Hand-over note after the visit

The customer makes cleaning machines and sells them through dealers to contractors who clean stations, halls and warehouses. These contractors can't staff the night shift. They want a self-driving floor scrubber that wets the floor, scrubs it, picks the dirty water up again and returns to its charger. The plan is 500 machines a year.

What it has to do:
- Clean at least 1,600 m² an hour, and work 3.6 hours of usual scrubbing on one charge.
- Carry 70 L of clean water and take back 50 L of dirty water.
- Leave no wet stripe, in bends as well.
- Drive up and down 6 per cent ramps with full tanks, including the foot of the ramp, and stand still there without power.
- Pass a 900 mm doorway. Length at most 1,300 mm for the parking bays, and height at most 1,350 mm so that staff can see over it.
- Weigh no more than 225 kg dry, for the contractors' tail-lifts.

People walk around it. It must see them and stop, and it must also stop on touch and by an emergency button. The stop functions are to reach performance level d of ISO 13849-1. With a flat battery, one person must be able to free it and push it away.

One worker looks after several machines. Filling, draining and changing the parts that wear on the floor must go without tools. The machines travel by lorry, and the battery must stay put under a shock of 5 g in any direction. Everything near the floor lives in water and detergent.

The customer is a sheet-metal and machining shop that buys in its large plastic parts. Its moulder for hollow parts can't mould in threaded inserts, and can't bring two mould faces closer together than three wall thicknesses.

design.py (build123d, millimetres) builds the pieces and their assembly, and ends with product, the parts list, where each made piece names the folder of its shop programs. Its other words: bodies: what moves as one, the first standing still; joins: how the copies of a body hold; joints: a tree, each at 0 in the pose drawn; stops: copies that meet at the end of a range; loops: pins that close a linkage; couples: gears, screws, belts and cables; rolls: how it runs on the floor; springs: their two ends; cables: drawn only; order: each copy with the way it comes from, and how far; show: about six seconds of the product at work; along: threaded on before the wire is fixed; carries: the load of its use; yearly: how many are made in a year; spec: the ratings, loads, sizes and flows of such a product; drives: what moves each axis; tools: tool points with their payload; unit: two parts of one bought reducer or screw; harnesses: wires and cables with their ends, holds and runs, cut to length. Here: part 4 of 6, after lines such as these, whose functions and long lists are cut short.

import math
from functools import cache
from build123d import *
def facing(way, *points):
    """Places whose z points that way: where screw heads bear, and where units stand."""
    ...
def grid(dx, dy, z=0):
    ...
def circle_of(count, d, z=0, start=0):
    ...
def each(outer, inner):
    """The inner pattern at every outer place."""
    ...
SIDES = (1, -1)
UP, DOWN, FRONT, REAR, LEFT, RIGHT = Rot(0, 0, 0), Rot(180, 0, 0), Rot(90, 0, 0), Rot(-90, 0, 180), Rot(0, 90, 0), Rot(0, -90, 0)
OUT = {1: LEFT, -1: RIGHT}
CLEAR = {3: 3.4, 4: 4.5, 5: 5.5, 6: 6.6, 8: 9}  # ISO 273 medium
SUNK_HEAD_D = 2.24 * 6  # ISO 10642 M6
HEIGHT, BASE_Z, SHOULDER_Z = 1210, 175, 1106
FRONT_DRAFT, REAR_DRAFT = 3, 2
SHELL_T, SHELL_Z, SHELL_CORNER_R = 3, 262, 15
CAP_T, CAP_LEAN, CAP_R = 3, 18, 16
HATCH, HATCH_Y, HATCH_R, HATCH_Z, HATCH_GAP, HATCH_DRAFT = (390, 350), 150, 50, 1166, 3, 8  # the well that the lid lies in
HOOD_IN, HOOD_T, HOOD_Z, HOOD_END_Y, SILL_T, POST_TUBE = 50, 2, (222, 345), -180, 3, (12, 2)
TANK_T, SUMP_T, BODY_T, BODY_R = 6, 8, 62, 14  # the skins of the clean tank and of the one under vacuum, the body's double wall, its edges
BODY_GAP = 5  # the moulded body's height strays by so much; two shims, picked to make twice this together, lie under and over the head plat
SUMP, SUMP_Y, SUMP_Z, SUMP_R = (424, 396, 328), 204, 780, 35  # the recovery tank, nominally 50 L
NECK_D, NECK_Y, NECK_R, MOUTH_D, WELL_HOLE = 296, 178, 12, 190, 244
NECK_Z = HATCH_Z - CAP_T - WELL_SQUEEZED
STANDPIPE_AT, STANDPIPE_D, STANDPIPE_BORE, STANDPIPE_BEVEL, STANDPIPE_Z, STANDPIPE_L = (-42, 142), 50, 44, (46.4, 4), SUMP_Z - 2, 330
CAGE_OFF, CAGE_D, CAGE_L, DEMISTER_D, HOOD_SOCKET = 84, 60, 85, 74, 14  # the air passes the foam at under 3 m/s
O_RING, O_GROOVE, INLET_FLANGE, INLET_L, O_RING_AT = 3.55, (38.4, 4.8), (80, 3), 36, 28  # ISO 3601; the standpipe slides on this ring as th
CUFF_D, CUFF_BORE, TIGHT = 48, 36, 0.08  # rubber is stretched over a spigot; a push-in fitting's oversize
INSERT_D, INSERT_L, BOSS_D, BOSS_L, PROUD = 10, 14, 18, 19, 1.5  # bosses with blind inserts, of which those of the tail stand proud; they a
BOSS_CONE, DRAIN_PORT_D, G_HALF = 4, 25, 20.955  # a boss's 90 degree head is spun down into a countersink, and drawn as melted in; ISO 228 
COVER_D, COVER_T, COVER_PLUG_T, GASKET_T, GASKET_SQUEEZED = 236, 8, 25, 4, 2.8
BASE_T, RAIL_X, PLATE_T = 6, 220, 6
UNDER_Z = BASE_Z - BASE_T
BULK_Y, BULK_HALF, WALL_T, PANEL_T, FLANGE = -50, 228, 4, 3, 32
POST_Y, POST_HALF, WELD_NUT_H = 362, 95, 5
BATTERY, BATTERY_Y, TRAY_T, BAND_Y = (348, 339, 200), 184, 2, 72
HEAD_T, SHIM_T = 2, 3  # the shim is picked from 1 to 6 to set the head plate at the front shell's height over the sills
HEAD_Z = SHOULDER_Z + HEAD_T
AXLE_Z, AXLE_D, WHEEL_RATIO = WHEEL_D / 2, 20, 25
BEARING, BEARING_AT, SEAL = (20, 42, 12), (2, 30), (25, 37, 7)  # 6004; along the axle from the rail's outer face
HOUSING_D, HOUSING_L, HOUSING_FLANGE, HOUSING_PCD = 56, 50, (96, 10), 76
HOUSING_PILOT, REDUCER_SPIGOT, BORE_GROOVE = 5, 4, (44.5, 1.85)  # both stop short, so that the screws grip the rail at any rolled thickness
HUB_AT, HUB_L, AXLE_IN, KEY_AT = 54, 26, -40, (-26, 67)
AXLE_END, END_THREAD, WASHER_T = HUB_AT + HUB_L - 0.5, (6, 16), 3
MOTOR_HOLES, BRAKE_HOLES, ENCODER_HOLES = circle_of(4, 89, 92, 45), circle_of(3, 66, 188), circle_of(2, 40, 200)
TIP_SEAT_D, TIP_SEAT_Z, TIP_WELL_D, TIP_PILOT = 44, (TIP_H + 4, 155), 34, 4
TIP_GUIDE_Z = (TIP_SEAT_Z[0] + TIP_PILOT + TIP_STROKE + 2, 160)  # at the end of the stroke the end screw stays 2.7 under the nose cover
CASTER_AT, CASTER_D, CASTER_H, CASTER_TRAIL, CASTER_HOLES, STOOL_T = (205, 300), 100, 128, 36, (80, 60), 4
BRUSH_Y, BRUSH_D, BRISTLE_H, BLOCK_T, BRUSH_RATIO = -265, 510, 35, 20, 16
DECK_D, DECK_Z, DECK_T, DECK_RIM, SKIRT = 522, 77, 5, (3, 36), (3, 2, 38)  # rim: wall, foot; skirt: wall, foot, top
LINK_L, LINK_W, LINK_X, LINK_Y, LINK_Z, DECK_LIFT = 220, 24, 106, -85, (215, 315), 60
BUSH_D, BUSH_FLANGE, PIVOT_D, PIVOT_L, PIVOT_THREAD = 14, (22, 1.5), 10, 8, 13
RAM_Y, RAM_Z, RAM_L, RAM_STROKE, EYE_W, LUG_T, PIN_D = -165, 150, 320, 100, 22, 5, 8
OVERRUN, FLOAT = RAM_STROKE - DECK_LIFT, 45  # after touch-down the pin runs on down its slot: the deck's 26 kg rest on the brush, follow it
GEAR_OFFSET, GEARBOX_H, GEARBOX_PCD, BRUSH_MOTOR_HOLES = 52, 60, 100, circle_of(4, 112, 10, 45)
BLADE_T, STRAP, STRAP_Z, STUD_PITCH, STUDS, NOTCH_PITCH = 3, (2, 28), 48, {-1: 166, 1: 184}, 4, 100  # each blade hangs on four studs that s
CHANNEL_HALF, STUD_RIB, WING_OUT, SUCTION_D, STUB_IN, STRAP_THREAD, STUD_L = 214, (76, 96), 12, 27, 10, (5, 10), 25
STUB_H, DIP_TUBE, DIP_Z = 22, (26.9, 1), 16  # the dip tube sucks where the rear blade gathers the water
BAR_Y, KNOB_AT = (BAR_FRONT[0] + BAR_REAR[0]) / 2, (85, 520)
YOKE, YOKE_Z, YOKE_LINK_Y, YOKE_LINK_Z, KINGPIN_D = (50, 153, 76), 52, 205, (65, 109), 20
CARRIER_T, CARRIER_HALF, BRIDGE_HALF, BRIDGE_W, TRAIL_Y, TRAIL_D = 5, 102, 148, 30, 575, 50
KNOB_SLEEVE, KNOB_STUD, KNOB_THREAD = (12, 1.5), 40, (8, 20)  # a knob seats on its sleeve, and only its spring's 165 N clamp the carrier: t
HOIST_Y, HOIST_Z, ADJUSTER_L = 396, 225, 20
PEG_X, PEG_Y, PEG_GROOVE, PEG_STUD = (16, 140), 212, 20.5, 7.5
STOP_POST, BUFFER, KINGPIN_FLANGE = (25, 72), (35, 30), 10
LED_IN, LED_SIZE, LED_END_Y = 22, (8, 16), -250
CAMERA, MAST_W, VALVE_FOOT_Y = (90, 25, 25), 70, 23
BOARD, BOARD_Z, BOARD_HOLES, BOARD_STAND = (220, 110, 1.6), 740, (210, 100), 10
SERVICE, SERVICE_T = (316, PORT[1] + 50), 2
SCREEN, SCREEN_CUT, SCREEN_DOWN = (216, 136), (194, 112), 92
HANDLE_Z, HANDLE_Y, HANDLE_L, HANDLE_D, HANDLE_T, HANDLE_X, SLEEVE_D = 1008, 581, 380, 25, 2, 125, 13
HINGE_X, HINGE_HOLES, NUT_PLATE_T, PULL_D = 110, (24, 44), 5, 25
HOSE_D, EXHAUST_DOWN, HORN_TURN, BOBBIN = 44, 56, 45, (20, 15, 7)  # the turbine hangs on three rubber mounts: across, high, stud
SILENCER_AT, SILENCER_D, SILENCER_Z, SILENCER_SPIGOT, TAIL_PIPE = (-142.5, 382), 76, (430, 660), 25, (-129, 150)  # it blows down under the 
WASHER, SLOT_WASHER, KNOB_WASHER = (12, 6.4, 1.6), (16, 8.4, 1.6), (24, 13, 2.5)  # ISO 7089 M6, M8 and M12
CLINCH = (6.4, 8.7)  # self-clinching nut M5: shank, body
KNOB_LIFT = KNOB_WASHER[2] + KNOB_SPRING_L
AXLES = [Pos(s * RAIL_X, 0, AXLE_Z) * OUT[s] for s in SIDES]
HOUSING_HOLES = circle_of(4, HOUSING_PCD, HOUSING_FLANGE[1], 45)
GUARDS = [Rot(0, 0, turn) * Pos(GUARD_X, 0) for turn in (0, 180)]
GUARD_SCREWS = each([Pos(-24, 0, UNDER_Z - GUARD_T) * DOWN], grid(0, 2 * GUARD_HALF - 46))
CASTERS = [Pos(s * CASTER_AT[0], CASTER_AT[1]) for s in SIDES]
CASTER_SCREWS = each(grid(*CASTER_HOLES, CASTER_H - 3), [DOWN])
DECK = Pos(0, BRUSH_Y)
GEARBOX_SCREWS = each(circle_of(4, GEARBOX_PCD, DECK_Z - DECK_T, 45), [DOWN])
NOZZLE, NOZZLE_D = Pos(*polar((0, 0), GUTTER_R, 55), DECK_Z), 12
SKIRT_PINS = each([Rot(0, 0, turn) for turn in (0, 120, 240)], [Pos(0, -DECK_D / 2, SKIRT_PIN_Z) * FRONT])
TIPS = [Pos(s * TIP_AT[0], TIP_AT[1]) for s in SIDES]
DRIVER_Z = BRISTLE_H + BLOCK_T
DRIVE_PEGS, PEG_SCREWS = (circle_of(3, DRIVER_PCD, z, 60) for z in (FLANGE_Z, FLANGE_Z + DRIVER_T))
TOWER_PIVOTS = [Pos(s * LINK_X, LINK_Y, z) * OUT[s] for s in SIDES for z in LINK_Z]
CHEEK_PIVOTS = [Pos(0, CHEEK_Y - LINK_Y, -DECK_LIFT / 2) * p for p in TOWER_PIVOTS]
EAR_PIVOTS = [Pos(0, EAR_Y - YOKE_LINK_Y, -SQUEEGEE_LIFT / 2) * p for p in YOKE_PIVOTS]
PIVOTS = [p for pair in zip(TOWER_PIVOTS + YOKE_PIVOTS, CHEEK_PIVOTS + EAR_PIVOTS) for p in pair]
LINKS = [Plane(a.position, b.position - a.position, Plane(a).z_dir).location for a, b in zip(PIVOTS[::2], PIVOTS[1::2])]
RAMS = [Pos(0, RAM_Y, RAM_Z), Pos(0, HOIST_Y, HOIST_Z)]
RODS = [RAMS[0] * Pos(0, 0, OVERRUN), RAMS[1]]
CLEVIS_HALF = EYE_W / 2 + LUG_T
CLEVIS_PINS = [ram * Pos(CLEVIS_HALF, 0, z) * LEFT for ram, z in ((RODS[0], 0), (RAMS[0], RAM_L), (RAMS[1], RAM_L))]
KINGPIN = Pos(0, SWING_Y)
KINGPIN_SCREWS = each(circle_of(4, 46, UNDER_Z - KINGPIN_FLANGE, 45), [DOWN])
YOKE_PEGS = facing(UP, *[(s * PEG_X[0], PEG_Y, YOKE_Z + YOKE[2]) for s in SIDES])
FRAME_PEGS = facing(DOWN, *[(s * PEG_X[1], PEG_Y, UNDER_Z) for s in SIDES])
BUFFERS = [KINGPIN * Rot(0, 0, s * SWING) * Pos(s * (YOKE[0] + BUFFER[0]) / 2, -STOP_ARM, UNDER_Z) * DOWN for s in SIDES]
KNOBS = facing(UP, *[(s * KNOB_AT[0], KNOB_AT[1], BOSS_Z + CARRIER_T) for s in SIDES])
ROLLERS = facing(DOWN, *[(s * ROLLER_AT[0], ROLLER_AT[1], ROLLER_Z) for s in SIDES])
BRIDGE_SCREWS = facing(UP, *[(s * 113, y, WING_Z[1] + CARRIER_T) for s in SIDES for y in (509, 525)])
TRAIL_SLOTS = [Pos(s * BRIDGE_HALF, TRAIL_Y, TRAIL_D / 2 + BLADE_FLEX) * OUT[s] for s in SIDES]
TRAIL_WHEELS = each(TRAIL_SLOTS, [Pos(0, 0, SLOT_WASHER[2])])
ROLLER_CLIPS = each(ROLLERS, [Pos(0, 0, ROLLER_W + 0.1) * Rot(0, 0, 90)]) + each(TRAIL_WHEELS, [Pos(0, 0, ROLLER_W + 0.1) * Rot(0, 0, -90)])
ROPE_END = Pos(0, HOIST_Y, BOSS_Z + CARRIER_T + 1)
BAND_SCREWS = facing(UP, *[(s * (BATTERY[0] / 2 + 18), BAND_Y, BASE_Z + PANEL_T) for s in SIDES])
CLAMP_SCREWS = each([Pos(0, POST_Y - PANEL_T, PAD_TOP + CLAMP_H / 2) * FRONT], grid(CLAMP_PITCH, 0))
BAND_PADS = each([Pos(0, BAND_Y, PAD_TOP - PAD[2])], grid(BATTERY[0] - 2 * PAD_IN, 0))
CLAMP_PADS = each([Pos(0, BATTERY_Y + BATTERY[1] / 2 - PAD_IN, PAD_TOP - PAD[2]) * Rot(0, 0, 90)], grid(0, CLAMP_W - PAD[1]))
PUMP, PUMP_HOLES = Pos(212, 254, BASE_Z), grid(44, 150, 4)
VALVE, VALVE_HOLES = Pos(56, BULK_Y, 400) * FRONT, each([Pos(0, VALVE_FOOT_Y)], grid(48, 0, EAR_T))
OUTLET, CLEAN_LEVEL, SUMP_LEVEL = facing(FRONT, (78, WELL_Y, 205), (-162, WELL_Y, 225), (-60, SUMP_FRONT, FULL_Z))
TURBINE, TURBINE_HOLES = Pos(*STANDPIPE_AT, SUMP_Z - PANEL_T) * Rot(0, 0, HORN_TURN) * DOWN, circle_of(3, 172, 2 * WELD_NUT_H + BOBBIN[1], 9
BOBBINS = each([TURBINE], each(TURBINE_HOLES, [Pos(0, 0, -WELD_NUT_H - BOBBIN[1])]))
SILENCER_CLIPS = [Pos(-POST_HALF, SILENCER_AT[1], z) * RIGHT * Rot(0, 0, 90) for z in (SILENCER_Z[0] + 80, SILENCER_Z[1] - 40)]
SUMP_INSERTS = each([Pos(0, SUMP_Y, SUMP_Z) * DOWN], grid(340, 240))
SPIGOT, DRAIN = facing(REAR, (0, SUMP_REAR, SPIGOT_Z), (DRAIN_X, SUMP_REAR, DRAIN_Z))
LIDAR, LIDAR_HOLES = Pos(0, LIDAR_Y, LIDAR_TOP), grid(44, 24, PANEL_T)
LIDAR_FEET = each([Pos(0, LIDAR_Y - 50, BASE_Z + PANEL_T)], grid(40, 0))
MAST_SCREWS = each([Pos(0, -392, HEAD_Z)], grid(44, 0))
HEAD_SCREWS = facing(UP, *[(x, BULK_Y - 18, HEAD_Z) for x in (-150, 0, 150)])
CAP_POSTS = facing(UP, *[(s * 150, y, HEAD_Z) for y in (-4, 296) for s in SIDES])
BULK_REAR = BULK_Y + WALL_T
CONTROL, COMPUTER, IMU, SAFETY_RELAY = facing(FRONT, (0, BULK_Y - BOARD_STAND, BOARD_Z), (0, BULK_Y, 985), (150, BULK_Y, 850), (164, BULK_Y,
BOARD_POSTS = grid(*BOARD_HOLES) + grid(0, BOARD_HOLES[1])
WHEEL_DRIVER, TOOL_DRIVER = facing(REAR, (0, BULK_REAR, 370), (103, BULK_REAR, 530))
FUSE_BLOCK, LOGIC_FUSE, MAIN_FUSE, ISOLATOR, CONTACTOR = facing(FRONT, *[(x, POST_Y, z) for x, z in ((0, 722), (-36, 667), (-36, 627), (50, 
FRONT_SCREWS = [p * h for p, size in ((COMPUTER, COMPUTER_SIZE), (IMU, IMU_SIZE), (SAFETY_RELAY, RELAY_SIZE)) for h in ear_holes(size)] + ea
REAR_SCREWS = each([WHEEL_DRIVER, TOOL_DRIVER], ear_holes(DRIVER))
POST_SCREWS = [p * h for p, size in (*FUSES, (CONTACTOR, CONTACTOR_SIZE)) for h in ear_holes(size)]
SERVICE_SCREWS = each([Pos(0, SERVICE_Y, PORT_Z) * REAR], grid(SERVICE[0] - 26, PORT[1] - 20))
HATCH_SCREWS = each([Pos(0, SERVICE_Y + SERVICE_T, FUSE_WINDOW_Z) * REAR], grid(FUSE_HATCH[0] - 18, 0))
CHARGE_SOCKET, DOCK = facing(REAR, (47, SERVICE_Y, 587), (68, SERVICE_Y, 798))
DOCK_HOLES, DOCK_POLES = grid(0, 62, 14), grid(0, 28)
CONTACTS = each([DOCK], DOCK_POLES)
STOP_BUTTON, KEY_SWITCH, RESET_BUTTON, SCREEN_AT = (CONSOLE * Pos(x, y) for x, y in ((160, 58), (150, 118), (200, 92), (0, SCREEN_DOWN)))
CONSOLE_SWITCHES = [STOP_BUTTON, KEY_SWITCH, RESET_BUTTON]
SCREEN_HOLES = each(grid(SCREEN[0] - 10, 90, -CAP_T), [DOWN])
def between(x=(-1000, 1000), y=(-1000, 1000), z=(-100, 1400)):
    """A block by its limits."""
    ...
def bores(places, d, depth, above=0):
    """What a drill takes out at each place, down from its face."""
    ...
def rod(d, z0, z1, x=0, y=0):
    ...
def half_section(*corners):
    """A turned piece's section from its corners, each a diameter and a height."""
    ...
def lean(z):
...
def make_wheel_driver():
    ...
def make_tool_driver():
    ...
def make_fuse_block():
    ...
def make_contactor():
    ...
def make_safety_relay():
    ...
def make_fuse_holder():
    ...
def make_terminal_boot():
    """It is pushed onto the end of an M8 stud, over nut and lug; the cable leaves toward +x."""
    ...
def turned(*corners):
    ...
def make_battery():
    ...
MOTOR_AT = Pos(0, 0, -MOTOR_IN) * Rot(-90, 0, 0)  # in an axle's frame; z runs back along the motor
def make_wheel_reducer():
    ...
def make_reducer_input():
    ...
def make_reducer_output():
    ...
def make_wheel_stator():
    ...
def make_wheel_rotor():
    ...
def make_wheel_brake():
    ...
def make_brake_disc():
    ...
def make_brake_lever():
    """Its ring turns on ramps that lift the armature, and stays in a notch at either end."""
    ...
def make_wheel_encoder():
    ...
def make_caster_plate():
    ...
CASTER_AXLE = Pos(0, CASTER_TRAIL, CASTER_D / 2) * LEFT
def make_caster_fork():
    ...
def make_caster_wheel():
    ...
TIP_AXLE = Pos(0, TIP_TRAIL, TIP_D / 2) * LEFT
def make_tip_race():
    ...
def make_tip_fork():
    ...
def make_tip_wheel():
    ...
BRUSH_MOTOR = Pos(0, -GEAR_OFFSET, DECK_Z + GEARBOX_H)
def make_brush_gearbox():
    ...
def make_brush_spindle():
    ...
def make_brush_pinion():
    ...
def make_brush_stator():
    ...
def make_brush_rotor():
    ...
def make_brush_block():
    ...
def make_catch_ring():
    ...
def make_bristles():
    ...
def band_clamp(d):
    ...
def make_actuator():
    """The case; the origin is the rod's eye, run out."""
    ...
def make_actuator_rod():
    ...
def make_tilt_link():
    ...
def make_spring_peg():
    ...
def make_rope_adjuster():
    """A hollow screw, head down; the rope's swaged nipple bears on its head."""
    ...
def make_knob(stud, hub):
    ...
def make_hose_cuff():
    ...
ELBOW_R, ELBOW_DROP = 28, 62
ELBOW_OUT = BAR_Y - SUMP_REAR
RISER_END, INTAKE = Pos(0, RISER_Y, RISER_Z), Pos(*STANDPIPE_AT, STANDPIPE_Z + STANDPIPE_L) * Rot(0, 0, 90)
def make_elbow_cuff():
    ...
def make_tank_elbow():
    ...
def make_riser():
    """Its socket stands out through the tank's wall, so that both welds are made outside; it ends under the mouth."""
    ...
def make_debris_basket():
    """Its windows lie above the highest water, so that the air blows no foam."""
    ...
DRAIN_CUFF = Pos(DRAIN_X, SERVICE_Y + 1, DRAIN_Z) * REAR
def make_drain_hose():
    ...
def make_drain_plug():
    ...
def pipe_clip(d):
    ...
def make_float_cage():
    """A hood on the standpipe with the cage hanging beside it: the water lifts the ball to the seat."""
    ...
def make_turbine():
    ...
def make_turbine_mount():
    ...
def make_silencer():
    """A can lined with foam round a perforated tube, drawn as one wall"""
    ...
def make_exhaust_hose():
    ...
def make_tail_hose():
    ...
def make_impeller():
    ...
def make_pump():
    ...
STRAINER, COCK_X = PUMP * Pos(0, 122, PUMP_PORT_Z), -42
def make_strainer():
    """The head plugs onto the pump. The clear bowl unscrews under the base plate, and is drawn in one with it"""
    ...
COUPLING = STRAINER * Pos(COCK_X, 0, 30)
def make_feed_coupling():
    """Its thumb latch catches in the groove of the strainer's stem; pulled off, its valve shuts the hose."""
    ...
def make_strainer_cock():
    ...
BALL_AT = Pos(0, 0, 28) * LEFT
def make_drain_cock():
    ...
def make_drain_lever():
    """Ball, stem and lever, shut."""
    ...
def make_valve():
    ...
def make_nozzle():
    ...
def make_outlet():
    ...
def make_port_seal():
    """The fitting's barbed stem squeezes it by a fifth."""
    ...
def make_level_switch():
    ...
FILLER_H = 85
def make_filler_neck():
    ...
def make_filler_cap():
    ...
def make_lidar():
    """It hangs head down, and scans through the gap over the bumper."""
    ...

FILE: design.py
def make_depth_camera():
    with BuildPart() as camera:
        with BuildSketch():
            RectangleRounded(*CAMERA[:2], 10)
        extrude(amount=CAMERA[2])
        add(bores([Pos(x, 0, CAMERA[2]) for x in (-30, -12, 20, 33)], 9, 1) + bores(grid(45, 0), 3, 0, 6), mode=Mode.SUBTRACT)
    return with_sockets(camera.part, "Depth camera")


def make_sonar():
    return turned((0, -26), (8, -26), (8, -22), (18, -22), (18, 0), (23, 0), (21, 2), (15, 2), (15, 1), (0, 1))


def make_led_strip():
    with BuildPart() as strip:
        with BuildSketch(Plane.XY.offset(HEAD_Z)):
            add(closed(front_runs(lean(SHOULDER_Z) + LED_IN, LED_END_Y)))
            add(closed(front_runs(lean(SHOULDER_Z) + LED_IN + LED_SIZE[0], LED_END_Y)), mode=Mode.SUBTRACT)
        extrude(amount=LED_SIZE[1])
    return strip.part


def make_screen():
    with BuildPart() as screen:
        with BuildSketch():
            RectangleRounded(*SCREEN, 8)
        extrude(amount=7)
        with BuildSketch(Plane.XY.offset(7)):
            Rectangle(176, 104)
        extrude(amount=-0.6, mode=Mode.SUBTRACT)
        with BuildSketch():
            RectangleRounded(SCREEN_CUT[0] - 1, SCREEN_CUT[1] - 1, 6)
        extrude(amount=-8)
        add(between((-80, 80), (-36, 30), (-26, -8)))
        add(bores(SCREEN_HOLES, 3, 9), mode=Mode.SUBTRACT)
    return with_sockets(screen.part, "Screen")


def make_stop_button():
    return turned((0, -40), (8, -40), (8, -36), (22, -36), (22, 0), (30, 0), (30, 6), (22, 6), (22, 10), (40, 10), (40, 16), (30, 20), (0, 21))


def make_reset_button():
    return turned((0, -26), (8, -26), (8, -22), (22, -22), (22, 0), (29, 0), (27, 6), (21, 6), (21, 4), (0, 4))


def make_key_switch():
    with BuildPart() as switch:
        revolve(half_section((0, -26), (8, -26), (8, -22), (22, -22), (22, 0), (29, 0), (27, 6), (0, 6)), Axis.Z)
        add(between((-1.2, 1.2), (-10, 10), (6, 26)))
    return switch.part


def make_isolator():
    """Its body lies on the far side of the rear post; z points away from its key."""
    with BuildPart() as switch:
        add([between((-28, 28), (-22, 22), (0, 30)), rod(22, -16, 0), between((-10, 10), (-3, 3), (-34, -16))])
    return with_sockets(switch.part, "Isolator")


def make_charge_socket():
    return turned((0, -26), (22, -26), (22, 0), (34, 0), (34, 4), (30, 10), (0, 10))


def make_dock_block():
    with BuildPart() as block:
        with BuildSketch():
            RectangleRounded(64, 76, 6)
        extrude(amount=14)
        add(bores(DOCK_POLES, 15, 8))
        add(bores(DOCK_HOLES, CLEAR[4], 14) + bores(DOCK_POLES, 5, 8, 14), mode=Mode.SUBTRACT)
    return block.part


def make_dock_contact():
    with BuildPart() as contact:
        with BuildSketch(Plane.XY.offset(14)):
            RectangleRounded(54, 18, 3)
        extrude(amount=3)
        add([rod(5, -18, 14), rod(10, -10, -8)])
    return contact.part


def make_hinge_leaf():
    """Toward -y; the other leaf is the same, turned round."""
    with BuildPart() as leaf:
        add([between((-20, 20), (-30, -5.5), (0, 4)), between((0.1, 20), (-6, 0), (1, 4)), Pos(0, 0, 5) * LEFT * rod(9.6, 0.1, 20)])
        add(bores(grid(HINGE_HOLES[0], HINGE_HOLES[1], 4), CLEAR[4], 4), mode=Mode.SUBTRACT)
    return leaf.part


def make_fixed_leaf():
    with BuildPart() as leaf:
        add([make_hinge_leaf(), Pos(0, 0, 5) * LEFT * rod(5, -21, 1), Pos(0, 0, 5) * LEFT * rod(8, -22, -20.1)])
    return leaf.part


def make_moving_leaf():
    with BuildPart() as leaf:
        add(Rot(0, 0, 180) * make_hinge_leaf())
        add(Pos(0, 0, 5) * LEFT * rod(5, -21, 1), mode=Mode.SUBTRACT)
        split(bisect_by=Plane.XY.offset(0.25))  # and rides on the formed lid's uneven wall
    return leaf.part


def make_handle_plug():
    return turned((0, -12), (HANDLE_D - 2 * HANDLE_T + TIGHT, -12), (HANDLE_D - 2 * HANDLE_T + TIGHT, 0), (HANDLE_D, 0), (HANDLE_D - 4, 4), (0, 4))


def make_tie_mount():
    with BuildPart() as mount:
        with BuildSketch():
            RectangleRounded(28, 28, 3)
        extrude(amount=1.5)
        add(between((-6, 6), (-3.5, 3.5), (0, 5)))
        add(between(x=(-3.5, 3.5), z=(1.5, 3.7)), mode=Mode.SUBTRACT)
    return mount.part


def make_grommet(t):
    """A push-in grommet: its far lip is a cone that leads it through the hole."""
    return turned((GROMMET_D - 6, 2), (GROMMET_D + 6, 2), (GROMMET_D + 6, 0), (GROMMET_D, 0), (GROMMET_D, -t), (GROMMET_D + 3, -t), (GROMMET_D - 1, -t - 2), (GROMMET_D - 6, -t - 2))


# ======== Standard parts
def socket_head(section, top, key):
    with BuildPart() as screw:
        revolve(half_section(*section), Axis.Z)
        with BuildSketch(Plane.XY.offset(top)):
            RegularPolygon(key / 2, 6, major_radius=False)
        extrude(amount=-key / 2, mode=Mode.SUBTRACT)
    return screw.part


@cache
def cap_screw(d, long):
    """ISO 4762."""
    head, key = {5: (8.5, 4), 6: (10, 5), 8: (13, 6)}[d]
    return socket_head([(0, -long), (d - 1.2, -long), (d, 0.6 - long), (d, 0), (head, 0), (head, 0.9 * d), (head - 0.2 * d, d), (0, d)], d, key)


@cache
def button_screw(d, long):
    """ISO 7380."""
    head, key = {3: (5.7, 2), 4: (7.6, 2.5), 5: (9.5, 3), 6: (10.5, 4), 8: (14, 5)}[d]
    return socket_head([(0, -long), (d - 1, -long), (d, 0.5 - long), (d, 0), (head, 0), (head, 0.08 * d), (0.82 * head, 0.33 * d), (0.5 * head, 0.55 * d), (0, 0.55 * d)], 0.55 * d, key)


@cache
def shoulder_screw(long):
    """ISO 7379, 10 mm shoulder on M8; the origin is where the shoulder seats."""
    return socket_head([(0, -PIVOT_THREAD), (7, -PIVOT_THREAD), (8, 0.5 - PIVOT_THREAD), (8, 0), (PIVOT_D, 0), (PIVOT_D, long), (16, long), (16, long + 7), (0, long + 7)], long + 7, 5)


def hexagon(flats, high, bore, stud=0):
    """A nut, or with a stud a spacer."""
    with BuildPart() as nut:
        with BuildSketch():
            RegularPolygon(flats / 2, 6, major_radius=False)
        extrude(amount=high)
        add(rod(bore, high - 2.4 * bore if stud else 0, high), mode=Mode.SUBTRACT)
        if stud:
            add(rod(bore, -stud, 0))
    return nut.part


def make_wing_nut():
    """DIN 315 M5."""
    with BuildPart() as nut:
        revolve(half_section((0, 0), (10, 0), (8, 6.5), (0, 6.5)), Axis.Z)
        with BuildSketch(Plane.XZ):
            Polygon((3, 2.3), (4.6, 2.3), (9.5, 6), (12.5, 11.5), (8.5, 13), (3, 6.5), align=None)
            mirror(about=Plane.YZ)
        extrude(amount=1, both=True)
        add(rod(5, 0, 13), mode=Mode.SUBTRACT)
    return nut.part


def open_ring(outer, inner, t, gap):
    """A circlip or an E-clip."""
    with BuildPart() as clip:
        add(ring(outer, inner, t))
        add(between((0, outer), (-gap / 2, gap / 2)), mode=Mode.SUBTRACT)
    return clip.part


def make_tank_insert():
    return turned((6, 0), (INSERT_D, 0), (INSERT_D, -INSERT_L), (0, -INSERT_L), (0, 1.5 - INSERT_L), (6, 1.5 - INSERT_L))


def tank_boss(d, long=BOSS_L, bore=INSERT_D, deep=INSERT_L):
    with BuildPart() as boss:
        revolve(half_section((0, 0), (d + 2 * BOSS_CONE, 0), (d, -BOSS_CONE), (d, 1 - long), (d - 1, -long), (0, -long)), Axis.Z)
        add([rod(bore, -deep, 0), *bores(circle_of(4, d + 1), 2.5, 1.5)], mode=Mode.SUBTRACT)  # the spinning tool's pins drive in four holes
    return boss.part


def make_seal_nut():
    with BuildPart() as nut:
        with BuildSketch():
            RegularPolygon(6.5, 6, major_radius=False)
        extrude(amount=15)
        add(rod(18, 0, 2))
        add(rod(8, 0, 13.5), mode=Mode.SUBTRACT)
    return nut.part


# ======== Sockets: kind, mouth and the way out, in each unit's own frame.
SOCKETS = {
    "Computer": {"power": ("Micro-Fit 2x1", (-60, -67, 20), NY), "can": ("JST XH 3", (-20, -67, 20), NY), "lidar": ("RJ45", (-104, -32, 24), NX), "video": ("HDMI", (-104, -2, 36), NX), "touch": ("USB-A", (-104, 28, 36), NX),
                 "imu": ("USB-A", (104, -30, 14), PX), "floor": ("USB-A", (104, 0, 38), PX), "level": ("USB-A", (104, 28, 38), PX)},
    "IMU": {"usb": ("USB-C", (8, 21, 11), PY)},
    "Wheel driver": {"power": ("XT90 2", (0, 49, 16), PY), "can": ("JST XH 3", (-50, 49, 16), PY), "bms": ("JST XH 3", (50, 49, 16), PY),
                     "phases 1": ("MR60 3", (-28, -49, 16), NY), "sense 1": ("Micro-Fit 2x3", (-58, -49, 16), NY), "phases 2": ("MR60 3", (28, -49, 16), NY), "sense 2": ("Micro-Fit 2x3", (58, -49, 16), NY),
                     "safety": ("Micro-Fit 2x2", (-79, 0, 20), NX)},
    "Safety relay": {"head": ("Micro-Fit 2x5", (8, 22, 34), PZ), "base": ("Micro-Fit 2x4", (8, -22, 34), PZ), "mirror": ("Micro-Fit 2x1", (-20, -42, 16), NY)},
    "Tool driver": {"power": ("XT90 2", (48, 49, 16), PY), "turbine": ("XT60 2", (-2, 49, 16), PY), "brush": ("XT90 2", (-37, 49, 16), PY), "can in": ("JST XH 3", (-42, -49, 16), NY), "can out": ("JST XH 3", (43, -49, 16), NY),
                    "safety": ("Micro-Fit 2x1", (-8, -49, 16), NY)},
    "Fuse block": {"plus": ("ring M8", (56, -18, 40), PX), "minus": ("ring M8", (56, 10, 40), PX), "tool": ("XT90 2", (22, 10, 40), PZ), "wheel": ("XT90 2", (-12, 10, 40), PZ), "aux": ("Micro-Fit 2x2", (-48, 10, 40), PZ)},
    "Contactor": {"in": ("ring M8", (-18, 0, 44), PY), "out": ("ring M8", (18, 0, 44), PX), "coil": ("Micro-Fit 2x2", (-37, 16, 22), NX)},
    "Main fuse": {"a": ("ring M8", (22, 0, 24), NY), "b": ("ring M8", (-22, 0, 24), NY)},
    "Battery": {"plus": ("ring M8", (8, 60, BATTERY[2] + 4), PY), "minus": ("ring M8", (120, 0, BATTERY[2] + 4), PY), "bms": ("M8 3", (-70, -70, BATTERY[2] + 6), PZ), "charge": ("XT60 2", (145, 130, BATTERY[2] + 6), PZ), "dock": ("XT60 2", (115, 150, BATTERY[2] + 6), PZ)},
    "Wheel stator": {"phases": ("lead", (0, 40, 112), PY)},
    "Wheel brake": {"coil": ("lead", (0, 38, 182), PY)},
    "Wheel encoder": {"signal": ("lead", (0, 27, 194), PY)},
    "Brush stator": {"power": ("XT90 2", (28, 0, 182), PZ)},
    "Actuator": {"plug": ("Micro-Fit 2x3", (-42, 0, RAM_L - 22), PZ)},
    "Turbine": {"power": ("XT60 2", (0, 52, 125), PY)},
    "Pump": {"power": ("Superseal 2", (0, -35, 66), PZ), "water": ("fitting", (0, 38, 78), PZ)},
    "Valve": {"power": ("Superseal 2", (0, 60, 20), PY), "in": ("fitting", (30, 0, 55), PX), "out": ("fitting", (0, 0, 80), PZ)},
    "Outlet": {"water": ("fitting", (0, 24, 20), PY)},
    "Feed coupling": {"water": ("fitting", (0, 0, 28), PZ)},
    "Nozzle": {"water": ("fitting", (0, 0, 22), PZ)},
    "Level switch": {"plug": ("M8 3", (0, 0, 14), PZ)},
    "Lidar": {"data": ("M8 4", (-34, 20, -12), NX), "power": ("M8 3", (-34, 20, -34), NX)},
    "Depth camera": {"usb": ("USB-C", (47, 0, 10), PX)},
    "Sonar": {"plug": ("M8 4", (0, 0, -26), NZ)},
    "Screen": {"video": ("HDMI", (-84, -22, -17), NX), "touch": ("USB-C", (-84, 2, -17), NX)},
    "Isolator": {"a": ("ring M8", (-14, -6, 34), NY), "b": ("ring M8", (14, -6, 34), NY), "tap": ("ring M4", (8, 15, 34), PY)},
    "Bumper switch": {"lead": ("lead", (0, 0, 16), PZ)},
    "LED strip": {"lead": ("lead", (flank(LED_END_Y, lean(SHOULDER_Z) + LED_IN + LED_SIZE[0] / 2, FRONT_DRAFT), LED_END_Y, HEAD_Z + LED_SIZE[1] / 2), PY)},
    "Stop button": {"contacts": ("M8 4", (0, 0, -40), NZ)},
    "Key switch": {"contacts": ("M8 3", (0, 0, -26), NZ)},
    "Reset button": {"contacts": ("M8 3", (0, 0, -26), NZ)},
    "Charge socket": {"pins": ("spade 6.3", (0, 0, -26), NZ)},
    "Dock contact": {"stud": ("ring M5", (0, 0, -10), PX)},
}
SOCKETS["Logic fuse"] = SOCKETS["Main fuse"]
GROMMET_D = 36
GROMMETS = {
    "Base plate": facing(UP, (100, -12, BASE_Z), (-100, -12, BASE_Z)),
    "Bulkhead": facing(FRONT, (-105, BULK_Y, 630), (-160, BULK_Y, 640), (140, BULK_Y, 640), (188, BULK_Y, 680), (172, BULK_Y, 400), (-150, BULK_Y, 870), (155, BULK_Y, 340), (142, BULK_Y, 684)),
    "Head plate": facing(UP, (200, -110, HEAD_Z), (-195, -110, HEAD_Z)),
}
# Cable ties: the piece, the place on its face, the way out of that face, the way of the bundle, and how far the bundle's middle stands off
TIES = {
    **{name: ("Bulkhead", (x, BULK_Y, z), NY, PZ, off) for name, x, z, off in (
        ("deck", 15, 610, 4), ("nose a", -160, 520, 4), ("nose b", -160, 270, 4), ("sonar a", 202, 590, 3), ("sonar b", 202, 270, 3), ("brush", 140, 560, 10.5), ("computer", -40, 840, 4),
        ("lidar a", -200, 800, 4), ("lidar b", -200, 590, 4), ("lidar c", -200, 380, 4), ("head a", 202, 880, 4), ("head b", 202, 1040, 4))},
    **{name: ("Bulkhead", (x, BULK_REAR, z), PY, PZ, off) for name, x, z, off in (
        ("motor 1", 60, 250, 7), ("motor 2", -60, 250, 7), ("rear a", -190, 550, 5), ("rear b", -190, 270, 5), ("pump a", 202, 600, 4), ("pump b", 202, 300, 3), ("wheel supply", -10, 560, 7), ("supply", -140, 700, 5))},
    **{name: ("Bulkhead", (x, BULK_REAR, 715), PY, PX, 3) for name, x in (("mirror a", 60), ("mirror b", -70))},
    **{name: ("Base plate", (x, y, BASE_Z), PZ, PY, off) for name, x, y, off in (("nose c", -165, -170, 4), ("sonar c", 190, -160, 3), ("lidar d", -195, -230, 4), ("rear c", -200, 150, 5), ("rear d", -200, 320, 5))},
    **{f"under {k}": ("Base plate", (s * 92, 55, UNDER_Z), NZ, PY, 7) for k, s in enumerate(SIDES, 1)},
    **{name: ("Shelf", (x, y, SUMP_Z - PANEL_T), NZ, PY, off) for name, x, y, off in (("main a", -175, 200, 10.5), ("main b", -175, 55, 10.5), ("wheel a", 85, 150, 12), ("tool a", 130, 150, 13))},
    **{name: ("Rear post", (x, POST_Y + WALL_T, z), PY, PZ, off) for name, x, z, off in (("post a", -70, 310, 4), ("post b", -70, 500, 4), ("charge", 40, 460, 10.5), ("dock", 70, 460, 10.5))},
    **{name: ("Head plate", (x, y, HEAD_Z), PZ, PY, off) for name, x, y, off in (("head c", 232, 20, 4), ("head d", 232, 280, 8.5), ("screen a", -232, 40, 6), ("screen b", -232, 270, 10))},
    "camera": ("Head plate", (170, -260, SHOULDER_Z), NZ, PY, 5),
    "band": ("Base plate", (-220, BAND_Y, BASE_Z), PZ, PY, 9.5),  # keeps the rear loom off the battery band's foot and screw
}
MOUNTED_TIES = ["brush", "main a", "main b", "wheel a", "tool a", "head d", "screen b", "charge", "dock", "band"]  # on mounts, since something lies against the plate's far side
# The control board's headers: family, columns, place on the board, and the nets of each branch in the order of the pins
CAN = ["CAN_H", "CAN_L", "GND"]
RAM_NETS = [[f"RAM{k}_A", f"RAM{k}_B", "+5V", "GND", f"HALL{k}_A", f"HALL{k}_B"] for k in (1, 2)]
SONAR_NETS = [["+5V", "GND", f"TRIG{k}", f"ECHO{k}"] for k in (1, 2, 3, 4)]
HEADER_Y = 44
HEADERS = {
    "J1": ("Mini-Fit", 4, (-46, -HEADER_Y), {"fuse": ["VBAT", "VBAT"], "aux": ["GND", "VM", "GND", "VM"], "coil": ["COIL_P", "COIL_N"]}),
    "J2": ("Micro-Fit", 8, (-80, -HEADER_Y), {"actuator": RAM_NETS[1], "level": ["CLEAN", "GND"], "sonar3": SONAR_NETS[2], "sonar4": SONAR_NETS[3]}),
    "J3": ("Micro-Fit", 3, (88, -HEADER_Y), {"can": CAN, "pump": ["VM", "PUMP_N"]}),
    "J4": ("Micro-Fit", 5, (18, -HEADER_Y), {"actuator": RAM_NETS[0], "valve": ["VM", "VALVE_N"]}),
    "J5": ("Micro-Fit", 4, (-18, -HEADER_Y), {"sonar": SONAR_NETS[1], "bumper": ["BUMPER", "GND"], "lidar": ["LIDAR_P", "GND"]}),
    "J6": ("JST XH", 4, (64, -HEADER_Y), {"sonar": SONAR_NETS[0]}),
    "J7": ("Micro-Fit", 6, (-22, HEADER_Y), {"power": ["PC_P", "GND"], "can": CAN, "level": ["SUMP", "GND"]}),
    "J8": ("Micro-Fit", 7, (82, HEADER_Y), {"key": ["VBAT", "+24V"], "relay": ["+24V", "COIL_P", "STOP", "GND"], "led": ["+24V", "LED_N"]}),
}


def both(x, y=0, z=0):
    return [Pos(s * x, y, z) for s in SIDES]


def lifted(places, z):
    return each(places, [Pos(0, 0, z)])


def behind(places, t):
    """Where nuts bear, on the far side of what is t thick."""
    return each(places, [Pos(0, 0, -t) * DOWN])


MOTORS = each(AXLES, [MOTOR_AT])
END_WASHERS = lifted(AXLES, HUB_AT + HUB_L) + [DECK * Pos(0, 0, HUB_Z[0]) * DOWN, KINGPIN * Pos(0, 0, YOKE_Z - 2.2) * DOWN] + lifted(TIPS, TIP_GUIDE_Z[1] + 2)
TANK_INSERTS = BODY_INSERTS + SUMP_INSERTS + CAP_POSTS[2:]
TANK_CUFF = SPIGOT * Pos(0, 28 - ELBOW_DROP, ELBOW_OUT) * FRONT
BARBS = [("Outlet", OUTLET, "water"), ("Feed coupling", COUPLING, "water"), ("Pump", PUMP, "water"), ("Valve", VALVE, "in"), ("Valve", VALVE, "out"), ("Nozzle", DECK * NOZZLE, "water")]
EAR_CLAMPS = [place * socket_plane(*SOCKETS[unit][name][1:]).location * Pos(0, 0, -9) for unit, place, name in BARBS]
COVER = Pos(0, NECK_Y, NECK_Z + GASKET_T)
PACK = Pos(0, BATTERY_Y, BASE_Z + TRAY_T)
WASHERS, SEAL_WASHERS = lifted(HANDLE_POSTS, HANDLE_OUT + HANDLE_D / 2), lifted(CAP_POSTS, HATCH_Z - HEAD_Z)
LIVE_STUDS = [("Battery", PACK, "plus"), ("Battery", PACK, "minus"), ("Main fuse", MAIN_FUSE, "a"), ("Main fuse", MAIN_FUSE, "b"), ("Isolator", ISOLATOR, "a")]  # all that the isolator leaves live
BOOTS = [place * Plane(*SOCKETS[unit][name][1:], PZ).location for unit, place, name in LIVE_STUDS]

if __name__ == "__main__":
    def copies(piece, places):
        return [place * piece for place in places]

    assembly = Compound(children=[
        make_base_plate(),  # Base plate-1
        *copies(make_rail(), both(RAIL_X - PLATE_T / 2)),  # Rail
        make_bulkhead(),  # Bulkhead-1
        make_rear_post(),  # Rear post-1
        make_shelf(),  # Shelf-1
        *copies(hexagon(11, WELD_NUT_H, 6), lifted(BOBBINS, -WELD_NUT_H) + behind(HEAD_SCREWS, HEAD_T + SHIM_T + WALL_T) + behind(MAST_SCREWS, HEAD_T + PANEL_T) + behind(CLAMP_SCREWS, PANEL_T + WALL_T)),  # Weld nut
        *copies(make_link_tower(), both(LINK_X - PLATE_T / 2)),  # Link tower
        *copies(make_actuator_lug(), both(CLEVIS_HALF - LUG_T / 2, RAM_Y, RAM_Z + RAM_L)),  # Actuator lug
        *copies(make_hoist_lug(), each(both(CLEVIS_HALF - LUG_T / 2, HOIST_Y, HOIST_Z + RAM_L), [DOWN])),  # Hoist lug
        *copies(make_caster_stool(), CASTERS),  # Caster stool
        Pos(0, BATTERY_Y, BASE_Z) * make_battery_tray(),  # Battery tray-1
        *copies(make_anti_tip_leg(), TIPS),  # Anti tip leg
        *copies(make_stop_post(), BUFFERS),  # Stop post

        *copies(make_bearing_housing(), AXLES),  # Bearing housing
        *copies(ring(BEARING[1], 27.1, BEARING[2]), each(AXLES, [Pos(0, 0, z) for z in BEARING_AT])),  # Bearing outer ring
        *copies(ring(27, BEARING[0], BEARING[2]), each(AXLES, [Pos(0, 0, z) for z in BEARING_AT])),  # Bearing inner ring
        *copies(make_bearing_spacer(), AXLES),  # Bearing spacer
        *copies(open_ring(BORE_GROOVE[0], 37, 1.75, 8), lifted(AXLES, BEARING_AT[0] - 1.8)),  # Bore circlip
        *copies(make_axle(), AXLES),  # Axle
        *copies(open_ring(26, AXLE_D - 1, 1.2, 3), lifted(AXLES, BEARING_AT[0] - 1.2)),  # Circlip
        *copies(ring(SEAL[1], SEAL[0], SEAL[2]), lifted(AXLES, HOUSING_L - SEAL[2] - 0.5)),  # Lip seal
        *copies(make_key(), each(AXLES, [key_at(z) for z in KEY_AT]) + [DECK * key_at(sum(HUB_Z) / 2)]),  # Key
        *copies(make_wheel_reducer(), AXLES),  # Wheel reducer
        *copies(make_reducer_output(), AXLES),  # Reducer output
        *copies(make_reducer_input(), MOTORS),  # Reducer input
        *copies(make_wheel_stator(), MOTORS),  # Wheel stator
        *copies(make_wheel_rotor(), MOTORS),  # Wheel rotor
        *copies(make_wheel_brake(), MOTORS),  # Wheel brake
        *copies(make_wheel_encoder(), MOTORS),  # Wheel encoder
        *copies(make_brake_disc(), MOTORS),  # Brake disc
        *copies(make_brake_lever(), MOTORS),  # Brake lever
        *copies(button_screw(4, 12), each(MOTORS, MOTOR_HOLES)),  # Motor screw
        *copies(button_screw(4, 30), each(MOTORS, BRAKE_HOLES)),  # Brake screw
        *copies(button_screw(3, 16), each(MOTORS, ENCODER_HOLES)),  # Encoder screw
        *copies(cap_screw(8, 30), each(AXLES, HOUSING_HOLES)),  # Drive screw
        *copies(make_wheel_rim(), AXLES),  # Wheel rim
        *copies(make_tyre(), AXLES),  # Tyre
        *copies(make_end_washer(), END_WASHERS),  # End washer
        *copies(button_screw(6, 16), lifted(END_WASHERS, WASHER_T)),  # End screw
        *copies(make_wheel_guard(), GUARDS),  # Wheel guard
        *copies(button_screw(5, 8), each(GUARDS, GUARD_SCREWS)),  # Guard screw
        *copies(make_caster_plate(), CASTERS),  # Caster plate
        *copies(make_caster_fork(), CASTERS),  # Caster fork
        *copies(make_caster_wheel(), each(CASTERS, [CASTER_AXLE])),  # Caster wheel
        *copies(button_screw(8, 16), each(CASTERS, CASTER_SCREWS)),  # Caster screw
        *copies(hexagon(13, 6.8, 8), behind(each(CASTERS, CASTER_SCREWS), 3 + STOOL_T)),  # Caster nut
        *copies(make_tip_plunger(), TIPS),  # Tip plunger
        *copies(make_tip_spring(), lifted(TIPS, TIP_SEAT_Z[0])),  # Tip spring
        *copies(make_tip_race(), TIPS),  # Tip race
        *copies(make_tip_fork(), TIPS),  # Tip fork
        *copies(make_tip_wheel(), each(TIPS, [TIP_AXLE])),  # Tip wheel

        DECK * make_deck_plate(),  # Deck plate-1
        DECK * make_deck_rim(),  # Deck rim-1
        *copies(make_deck_cheek(), both(LINK_X - PLATE_T / 2, BRUSH_Y)),  # Deck cheek
        *copies(make_deck_lug(), each(both(CLEVIS_HALF - LUG_T / 2, RAM_Y, RAM_Z + OVERRUN), [Rot(-90, 0, 0)])),  # Deck lug
        DECK * make_splash_skirt(),  # Splash skirt-1
        DECK * Pos(0, 0, SKIRT[2] - 14) * make_skirt_band(),  # Skirt band-1
        DECK * make_skirt_ring(),  # Skirt ring-1
        *copies(cap_screw(5, 6), each([DECK], SKIRT_PINS)),  # Skirt screw
        DECK * NOZZLE * make_nozzle(),  # Nozzle-1
        DECK * NOZZLE * Pos(0, 0, -DECK_T) * DOWN * hexagon(17, 7, NOZZLE_D),  # Nozzle nut-1
        DECK * make_brush_gearbox(),  # Brush gearbox-1
        DECK * make_brush_spindle(),  # Brush spindle-1
        DECK * BRUSH_MOTOR * make_brush_stator(),  # Brush stator-1
        DECK * BRUSH_MOTOR * make_brush_rotor(),  # Brush rotor-1

        *copies(button_screw(8, 16), each([DECK], GEARBOX_SCREWS)),  # Gearbox screw
        DECK * BRUSH_MOTOR * make_brush_pinion(),  # Brush pinion-1
        *copies(button_screw(5, 20), each([DECK * BRUSH_MOTOR], BRUSH_MOTOR_HOLES)),  # Flange screw
        DECK * make_catch_ring(),  # Catch ring-1
        DECK * make_brush_hub(),  # Brush hub-1
        *copies(make_drive_peg(), each([DECK], DRIVE_PEGS)),  # Drive peg
        DECK * Pos(0, 0, DRIVER_Z) * make_brush_cushion(),  # Brush cushion-1
        *copies(socket_head([(0, -16), (5, -16), (6, -15.5), (6, 3 - SUNK_HEAD_D / 2), (SUNK_HEAD_D, 0), (0, 0)], 0, 4), each([DECK], PEG_SCREWS)),  # Peg screw
        DECK * make_brush_block(),  # Brush block-1
        DECK * make_bristles(),  # Bristles-1
        *copies(make_link(), LINKS[:6]),  # Link
        *copies(make_link_bush(), lifted(PIVOTS[:12], 0.1)),  # Link bush
        *copies(shoulder_screw(PIVOT_L), PIVOTS),  # Pivot screw
        *copies(hexagon(13, 6.8, 8), behind(TOWER_PIVOTS + CHEEK_PIVOTS + EAR_PIVOTS, PLATE_T)),  # Pivot nut
        *copies(make_actuator(), RAMS),  # Actuator
        *copies(make_actuator_rod(), RODS),  # Actuator rod
        *copies(make_clevis_pin(), CLEVIS_PINS),  # Clevis pin
        *copies(open_ring(12, 6, 0.7, 5.2), lifted(CLEVIS_PINS, -2 * CLEVIS_HALF - 1.25)),  # E-clip

        KINGPIN * make_kingpin(),  # Kingpin-1
        *copies(cap_screw(6, 16), each([KINGPIN], KINGPIN_SCREWS)),  # Kingpin screw
        make_yoke(),  # Yoke-1
        *copies(make_yoke_bush(), [KINGPIN * Pos(0, 0, YOKE_Z - 2), KINGPIN * Pos(0, 0, YOKE_Z + YOKE[2] + 2) * DOWN] + each(TIPS, [Pos(0, 0, TIP_GUIDE_Z[0] - 2), Pos(0, 0, TIP_GUIDE_Z[1] + 2) * DOWN])),  # Yoke bush
        *copies(make_spring_peg(), YOKE_PEGS + FRAME_PEGS),  # Spring peg
        *copies(make_centring_spring(), [Pos(s * (PEG_X[0] + 5), PEG_Y, UNDER_Z - PEG_GROOVE) * OUT[s] for s in SIDES]),  # Centring spring
        *copies(ring(BUFFER[0], STOP_POST[0] - 0.8, BUFFER[1]), lifted(BUFFERS, STOP_POST[1] - BUFFER[1])),  # Buffer
        LINKS[6] * make_tilt_link(),  # Tilt link-1
        make_carrier(),  # Carrier-1
        *copies(make_carrier_ear(), both((YOKE[0] - PLATE_T) / 2)),  # Carrier ear
        make_squeegee_bar(),  # Squeegee bar-1
        make_front_blade(),  # Front blade-1
        make_rear_blade(),  # Rear blade-1
        make_front_strap(),  # Front strap-1
        make_rear_strap(),  # Rear strap-1
        *copies(socket_head([(0, -STUD_L), (3.8, -STUD_L), (5, 0.6 - STUD_L), (5, 0), (0, 0)], 0, 2.5), lifted(BLADE_STUDS, STUD_L - STRAP_THREAD[1] + 1.5)),  # Blade stud
        *copies(make_wing_nut(), lifted(BLADE_STUDS, BLADE_T + STRAP[0])),  # Wing nut
        STUB * make_suction_stub(),  # Suction stub-1
        Pos(0, BAR_Y, DIP_Z) * make_dip_tube(),  # Dip tube-1
        ROPE_END * make_rope_adjuster(),  # Rope adjuster-1
        *copies(make_knob_sleeve(), lifted(KNOBS, -CARRIER_T)),  # Knob sleeve
        *copies(ring(*KNOB_WASHER), KNOBS),  # Knob washer
        *copies(make_knob_spring(), lifted(KNOBS, KNOB_WASHER[2])),  # Knob spring
        *copies(make_knob(KNOB_STUD, 3), lifted(KNOBS, KNOB_LIFT)),  # Knob
        make_wheel_bridge(),  # Wheel bridge-1
        *copies(button_screw(5, 12), BRIDGE_SCREWS),  # Bridge screw
        *copies(make_end_roller(), ROLLERS),  # End roller
        *copies(make_support_wheel(), TRAIL_WHEELS),  # Support wheel
        *copies(make_roller_axle(), ROLLERS + TRAIL_WHEELS),  # Roller axle
        *copies(make_roller_clip(), ROLLER_CLIPS),  # Roller clip
        *copies(ring(*SLOT_WASHER), TRAIL_SLOTS),  # Slot washer
        *copies(hexagon(13, 6.8, 8), behind(TRAIL_SLOTS, CARRIER_T)),  # Roller nut

        PACK * make_battery(),  # Battery-1
        make_battery_band(),  # Battery band-1
        make_battery_clamp(),  # Battery clamp-1
        *copies(make_battery_pad(), BAND_PADS + CLAMP_PADS),  # Battery pad
        *copies(button_screw(6, 12), BAND_SCREWS),  # Band screw
        *copies(button_screw(6, 12), CLAMP_SCREWS),  # Clamp screw
        PUMP * make_pump(),  # Pump-1
        STRAINER * make_strainer(),  # Strainer-1
        STRAINER * Pos(COCK_X, 0) * make_strainer_cock(),  # Strainer cock-1
        COUPLING * make_feed_coupling(),  # Feed coupling-1
        *copies(ring(14.2, 10, 7), EAR_CLAMPS),  # Ear clamp
        *copies(button_screw(5, 10), each([PUMP], PUMP_HOLES) + LIDAR_FEET),  # Foot screw
        VALVE * make_valve(),  # Valve-1
        TURBINE * make_turbine(),  # Turbine-1
        TURBINE * make_impeller(),  # Impeller-1
        TURBINE * Pos(0, 0, INLET_FLANGE[1]) * make_turbine_gasket(),  # Turbine gasket-1
        TURBINE * make_turbine_inlet(),  # Turbine inlet-1
        TURBINE * Pos(0, 0, -O_RING_AT) * make_inlet_o_ring(),  # Inlet O-ring-1
        *copies(button_screw(6, 12), each([TURBINE], TURBINE_HOLES)),  # Turbine screw
        *copies(make_turbine_mount(), BOBBINS),  # Turbine mount
        make_exhaust_hose(),  # Exhaust hose-1
        Pos(SILENCER_AT) * make_silencer(),  # Silencer-1
        *copies(pipe_clip(SILENCER_D), SILENCER_CLIPS),  # Silencer clip
        *copies(button_screw(6, 8), lifted(SILENCER_CLIPS, 3)),  # Clip screw
        make_tail_hose(),  # Tail hose-1
        COMPUTER * make_computer(),  # Computer-1
        IMU * make_imu(),  # IMU-1
        WHEEL_DRIVER * make_wheel_driver(),  # Wheel driver-1
        TOOL_DRIVER * make_tool_driver(),  # Tool driver-1
        FUSE_BLOCK * make_fuse_block(),  # Fuse block-1
        CONTACTOR * make_contactor(),  # Contactor-1
        SAFETY_RELAY * make_safety_relay(),  # Safety relay-1
        MAIN_FUSE * make_fuse_holder(),  # Main fuse-1
        LOGIC_FUSE * make_fuse_holder(),  # Logic fuse-1
        *copies(make_terminal_boot(), BOOTS),  # Terminal boot
        *copies(button_screw(4, 8), FRONT_SCREWS + REAR_SCREWS + POST_SCREWS),  # Unit screw
        CONTROL * make_control_board(),  # Control board-1
        *copies(hexagon(5.5, BOARD_STAND, 3, WALL_T), lifted(each([CONTROL], BOARD_POSTS), -BOARD_STAND)),  # Board spacer
        *copies(button_screw(3, 8), lifted(each([CONTROL], BOARD_POSTS), BOARD[2])),  # Board screw

        make_lidar_bracket(),  # Lidar bracket-1
        LIDAR * make_lidar(),  # Lidar-1
        make_camera_mast(),  # Camera mast-1
        make_mast_brace(),  # Mast brace-1
        *copies(button_screw(5, 8), BRACE_SCREWS),  # Brace screw
        *copies(make_depth_camera(), CAMERAS),  # Depth camera
        *copies(button_screw(3, 8), each([LIDAR], LIDAR_HOLES) + CAMERA_SCREWS + each([SCREEN_AT], SCREEN_HOLES)),  # Sensor screw
        *copies(make_sonar(), SONARS),  # Sonar
        *copies(hexagon(24, 4, 18), behind(SONARS[:2], HOOD_T) + behind(SONARS[2:], SERVICE_T)),  # Sonar nut
        make_bumper_carrier(),  # Bumper carrier-1
        *copies(make_bumper_lug(), BUMPER_LUGS),  # Bumper lug
        make_bumper_switch(),  # Bumper switch-1
        make_bumper_rubber(),  # Bumper rubber-1
        make_nose_cover(),  # Nose cover-1
        *copies(ring(*SLOT_WASHER), WASHERS),  # Washer
        *copies(button_screw(6, 30), BUMPER_SCREWS),  # Bumper screw
        make_hood(),  # Hood-1
        *copies(make_sill(), [Pos(0, 0, SHELL_Z + SILL_T / 2) * Rot(0, turn, 0) for turn in (0, 180)]),  # Sill
        *copies(make_hood_post(), HOOD_POSTS),  # Hood post
        *copies(cap_screw(6, 110), each(lifted(HOOD_POSTS, -BASE_T), [DOWN])),  # Hood screw
        *copies(hexagon(10, 5.2, 6), lifted(HOOD_POSTS[:2], SHELL_Z + SILL_T - BASE_Z) + behind(CAP_POSTS[:2], HEAD_T) + behind([ROPE_END], CARRIER_T + 1)),  # Nut

        make_body(),  # Body-1
        make_recovery_tank(),  # Recovery tank-1
        *copies(make_tank_stay(), STAYS),  # Tank stay
        *copies(make_tank_insert(), TANK_INSERTS),  # Tank insert
        *copies(tank_boss(BOSS_D), TANK_INSERTS),  # Tank boss
        *copies(make_port_seal(), [OUTLET, CLEAN_LEVEL, SUMP_LEVEL]),  # Port seal
        *copies(button_screw(6, 16), lifted(BODY_FEET, BASE_T)),  # Body screw
        *copies(button_screw(6, 12), lifted(SUMP_INSERTS, PANEL_T)),  # Tank screw
        OUTLET * make_outlet(),  # Outlet-1
        DRAIN_COCK * tank_boss(DRAIN_PORT_D, 11, G_HALF, 11),  # Drain port-1
        DRAIN_COCK * make_drain_cock(),  # Drain cock-1
        DRAIN_COCK * BALL_AT * make_drain_lever(),  # Drain lever-1
        *copies(make_level_switch(), [CLEAN_LEVEL, SUMP_LEVEL]),  # Level switch
        FILLER * make_filler_neck(),  # Filler neck-1
        FILLER * Pos(0, 0, FILLER_H) * make_filler_cap(),  # Filler cap-1
        Pos(*STANDPIPE_AT, STANDPIPE_Z) * make_standpipe(),  # Standpipe-1
        INTAKE * make_float_cage(),  # Float cage-1
        INTAKE * Pos(0, -CAGE_OFF, -CAGE_L) * ring(DEMISTER_D, CAGE_D - 1, CAGE_L - 1),  # Demister-1
        BAFFLE_AT * make_baffle(),  # Baffle-1
        SPIGOT * make_tank_elbow(),  # Tank elbow-1
        DRAIN * Pos(0, 0, -BODY_R) * make_drain_stub(),  # Drain stub-1
        SPIGOT * make_riser(),  # Riser-1
        RISER_END * make_debris_basket(),  # Debris basket-1
        STUB * make_elbow_cuff(),  # Elbow cuff-1
        TANK_CUFF * make_hose_cuff(),  # Hose cuff-1
        make_drain_hose(),  # Drain hose-1
        DRAIN_END * make_drain_plug(),  # Drain plug-1
        HOSE_CLIP * pipe_clip(HOSE_D),  # Hose clip-1
        *copies(hexagon(7, 3.2, 4), behind(each([DOCK], DOCK_HOLES), 14 + SERVICE_T)),  # Small nut
        *copies(band_clamp(CUFF_D), each([TANK_CUFF, DRAIN_CUFF], [Pos(0, 0, 8) * Rot(0, 0, 90)])),  # Hose clamp
        COVER * Pos(0, 0, -GASKET_T) * make_cover_gasket(),  # Cover gasket-1
        COVER * make_tank_cover(),  # Tank cover-1
        COVER * Pos(0, 0, -COVER_PLUG_T) * make_cover_plug(),  # Cover plug-1
        COVER * Pos(0, 0, COVER_T) * make_knob(20, 14),  # Cover knob-1
        COVER * DOWN * make_seal_nut(),  # Seal nut-1
        *copies(hexagon(27, 4, 22), behind([ISOLATOR], WALL_T) + behind([CHARGE_SOCKET], SERVICE_T) + behind(CONSOLE_SWITCHES, CAP_T)),  # Panel nut
        make_service_panel(),  # Service panel-1
        *copies(button_screw(6, 12), SERVICE_SCREWS + lifted([HOSE_CLIP], 3)),  # Panel screw
        make_fuse_hatch(),  # Fuse hatch-1
        *copies(turned((5, -0.9), (CLINCH[0], -0.9), (CLINCH[0], 0), (CLINCH[1], 0), (CLINCH[1], 2), (5, 2)), behind(HATCH_SCREWS, 2 * SERVICE_T)),  # Clinch nut
        *copies(turned((0, -10), (5, -10), (5, 0), (10, 0), (10, 7.5), (20, 7.5), (20, 11.5), (0, 11.5)), HATCH_SCREWS),  # Thumb screw
        ISOLATOR * make_isolator(),  # Isolator-1
        CHARGE_SOCKET * make_charge_socket(),  # Charge socket-1
        DOCK * make_dock_block(),  # Dock block-1
        *copies(make_dock_contact(), CONTACTS),  # Dock contact
        *copies(button_screw(4, 20), each([DOCK], DOCK_HOLES)),  # Dock screw
        HANDLE_AT * make_handle(),  # Handle-1
        *copies(make_handle_post(), HANDLE_POSTS),  # Handle post
        *copies(make_handle_plug(), [HANDLE_AT * Pos(s * HANDLE_L / 2, 0) * OUT[s] for s in SIDES]),  # Handle plug
        *copies(button_screw(8, 20), lifted(WASHERS, SLOT_WASHER[2])),  # Handle screw
        make_handle_backing(),  # Handle backing-1
        *copies(button_screw(8, 16), BACKING_SCREWS),  # Backing screw

        make_head_plate(),  # Head plate-1
        make_head_shim(),  # Head shim-1
        *copies(make_body_shim(), BODY_HEADS + lifted(BODY_HEADS, BODY_GAP + HEAD_T)),  # Body shim
        *copies(button_screw(6, 20), MAST_SCREWS + HEAD_SCREWS + lifted(BODY_HEADS, 2 * BODY_GAP + HEAD_T)),  # Head screw
        *copies(button_screw(6, 12), SHELL_SCREWS),  # Shell screw
        make_led_strip(),  # LED strip-1
        make_front_shell(),  # Front shell-1
        *copies(make_camera_window(), [LEVEL_WINDOW * Pos(0, 0, -1), FLOOR_WINDOW]),  # Camera window
        *copies(make_shell_block(), SHELL_BLOCKS[:2]),  # Shell block
        *copies(make_head_block(), SHELL_BLOCKS[2:]),  # Head block
        *copies(turned((6, 0), (7, 0), (7, -8), (6, -8)), each(SHELL_BLOCKS[:2], [DOWN]) + lifted(SHELL_BLOCKS[2:], BLOCK[2])),  # Block insert
        make_top_cap(),  # Top cap-1
        make_light_band(),  # Light band-1
        *copies(hexagon(10, HATCH_Z - CAP_T - HEAD_Z, 6, 10), CAP_POSTS),  # Cap spacer
        *copies(ring(*WASHER), SEAL_WASHERS),  # Cap washer
        *copies(button_screw(6, 12), lifted(SEAL_WASHERS, WASHER[2])),  # Cap screw
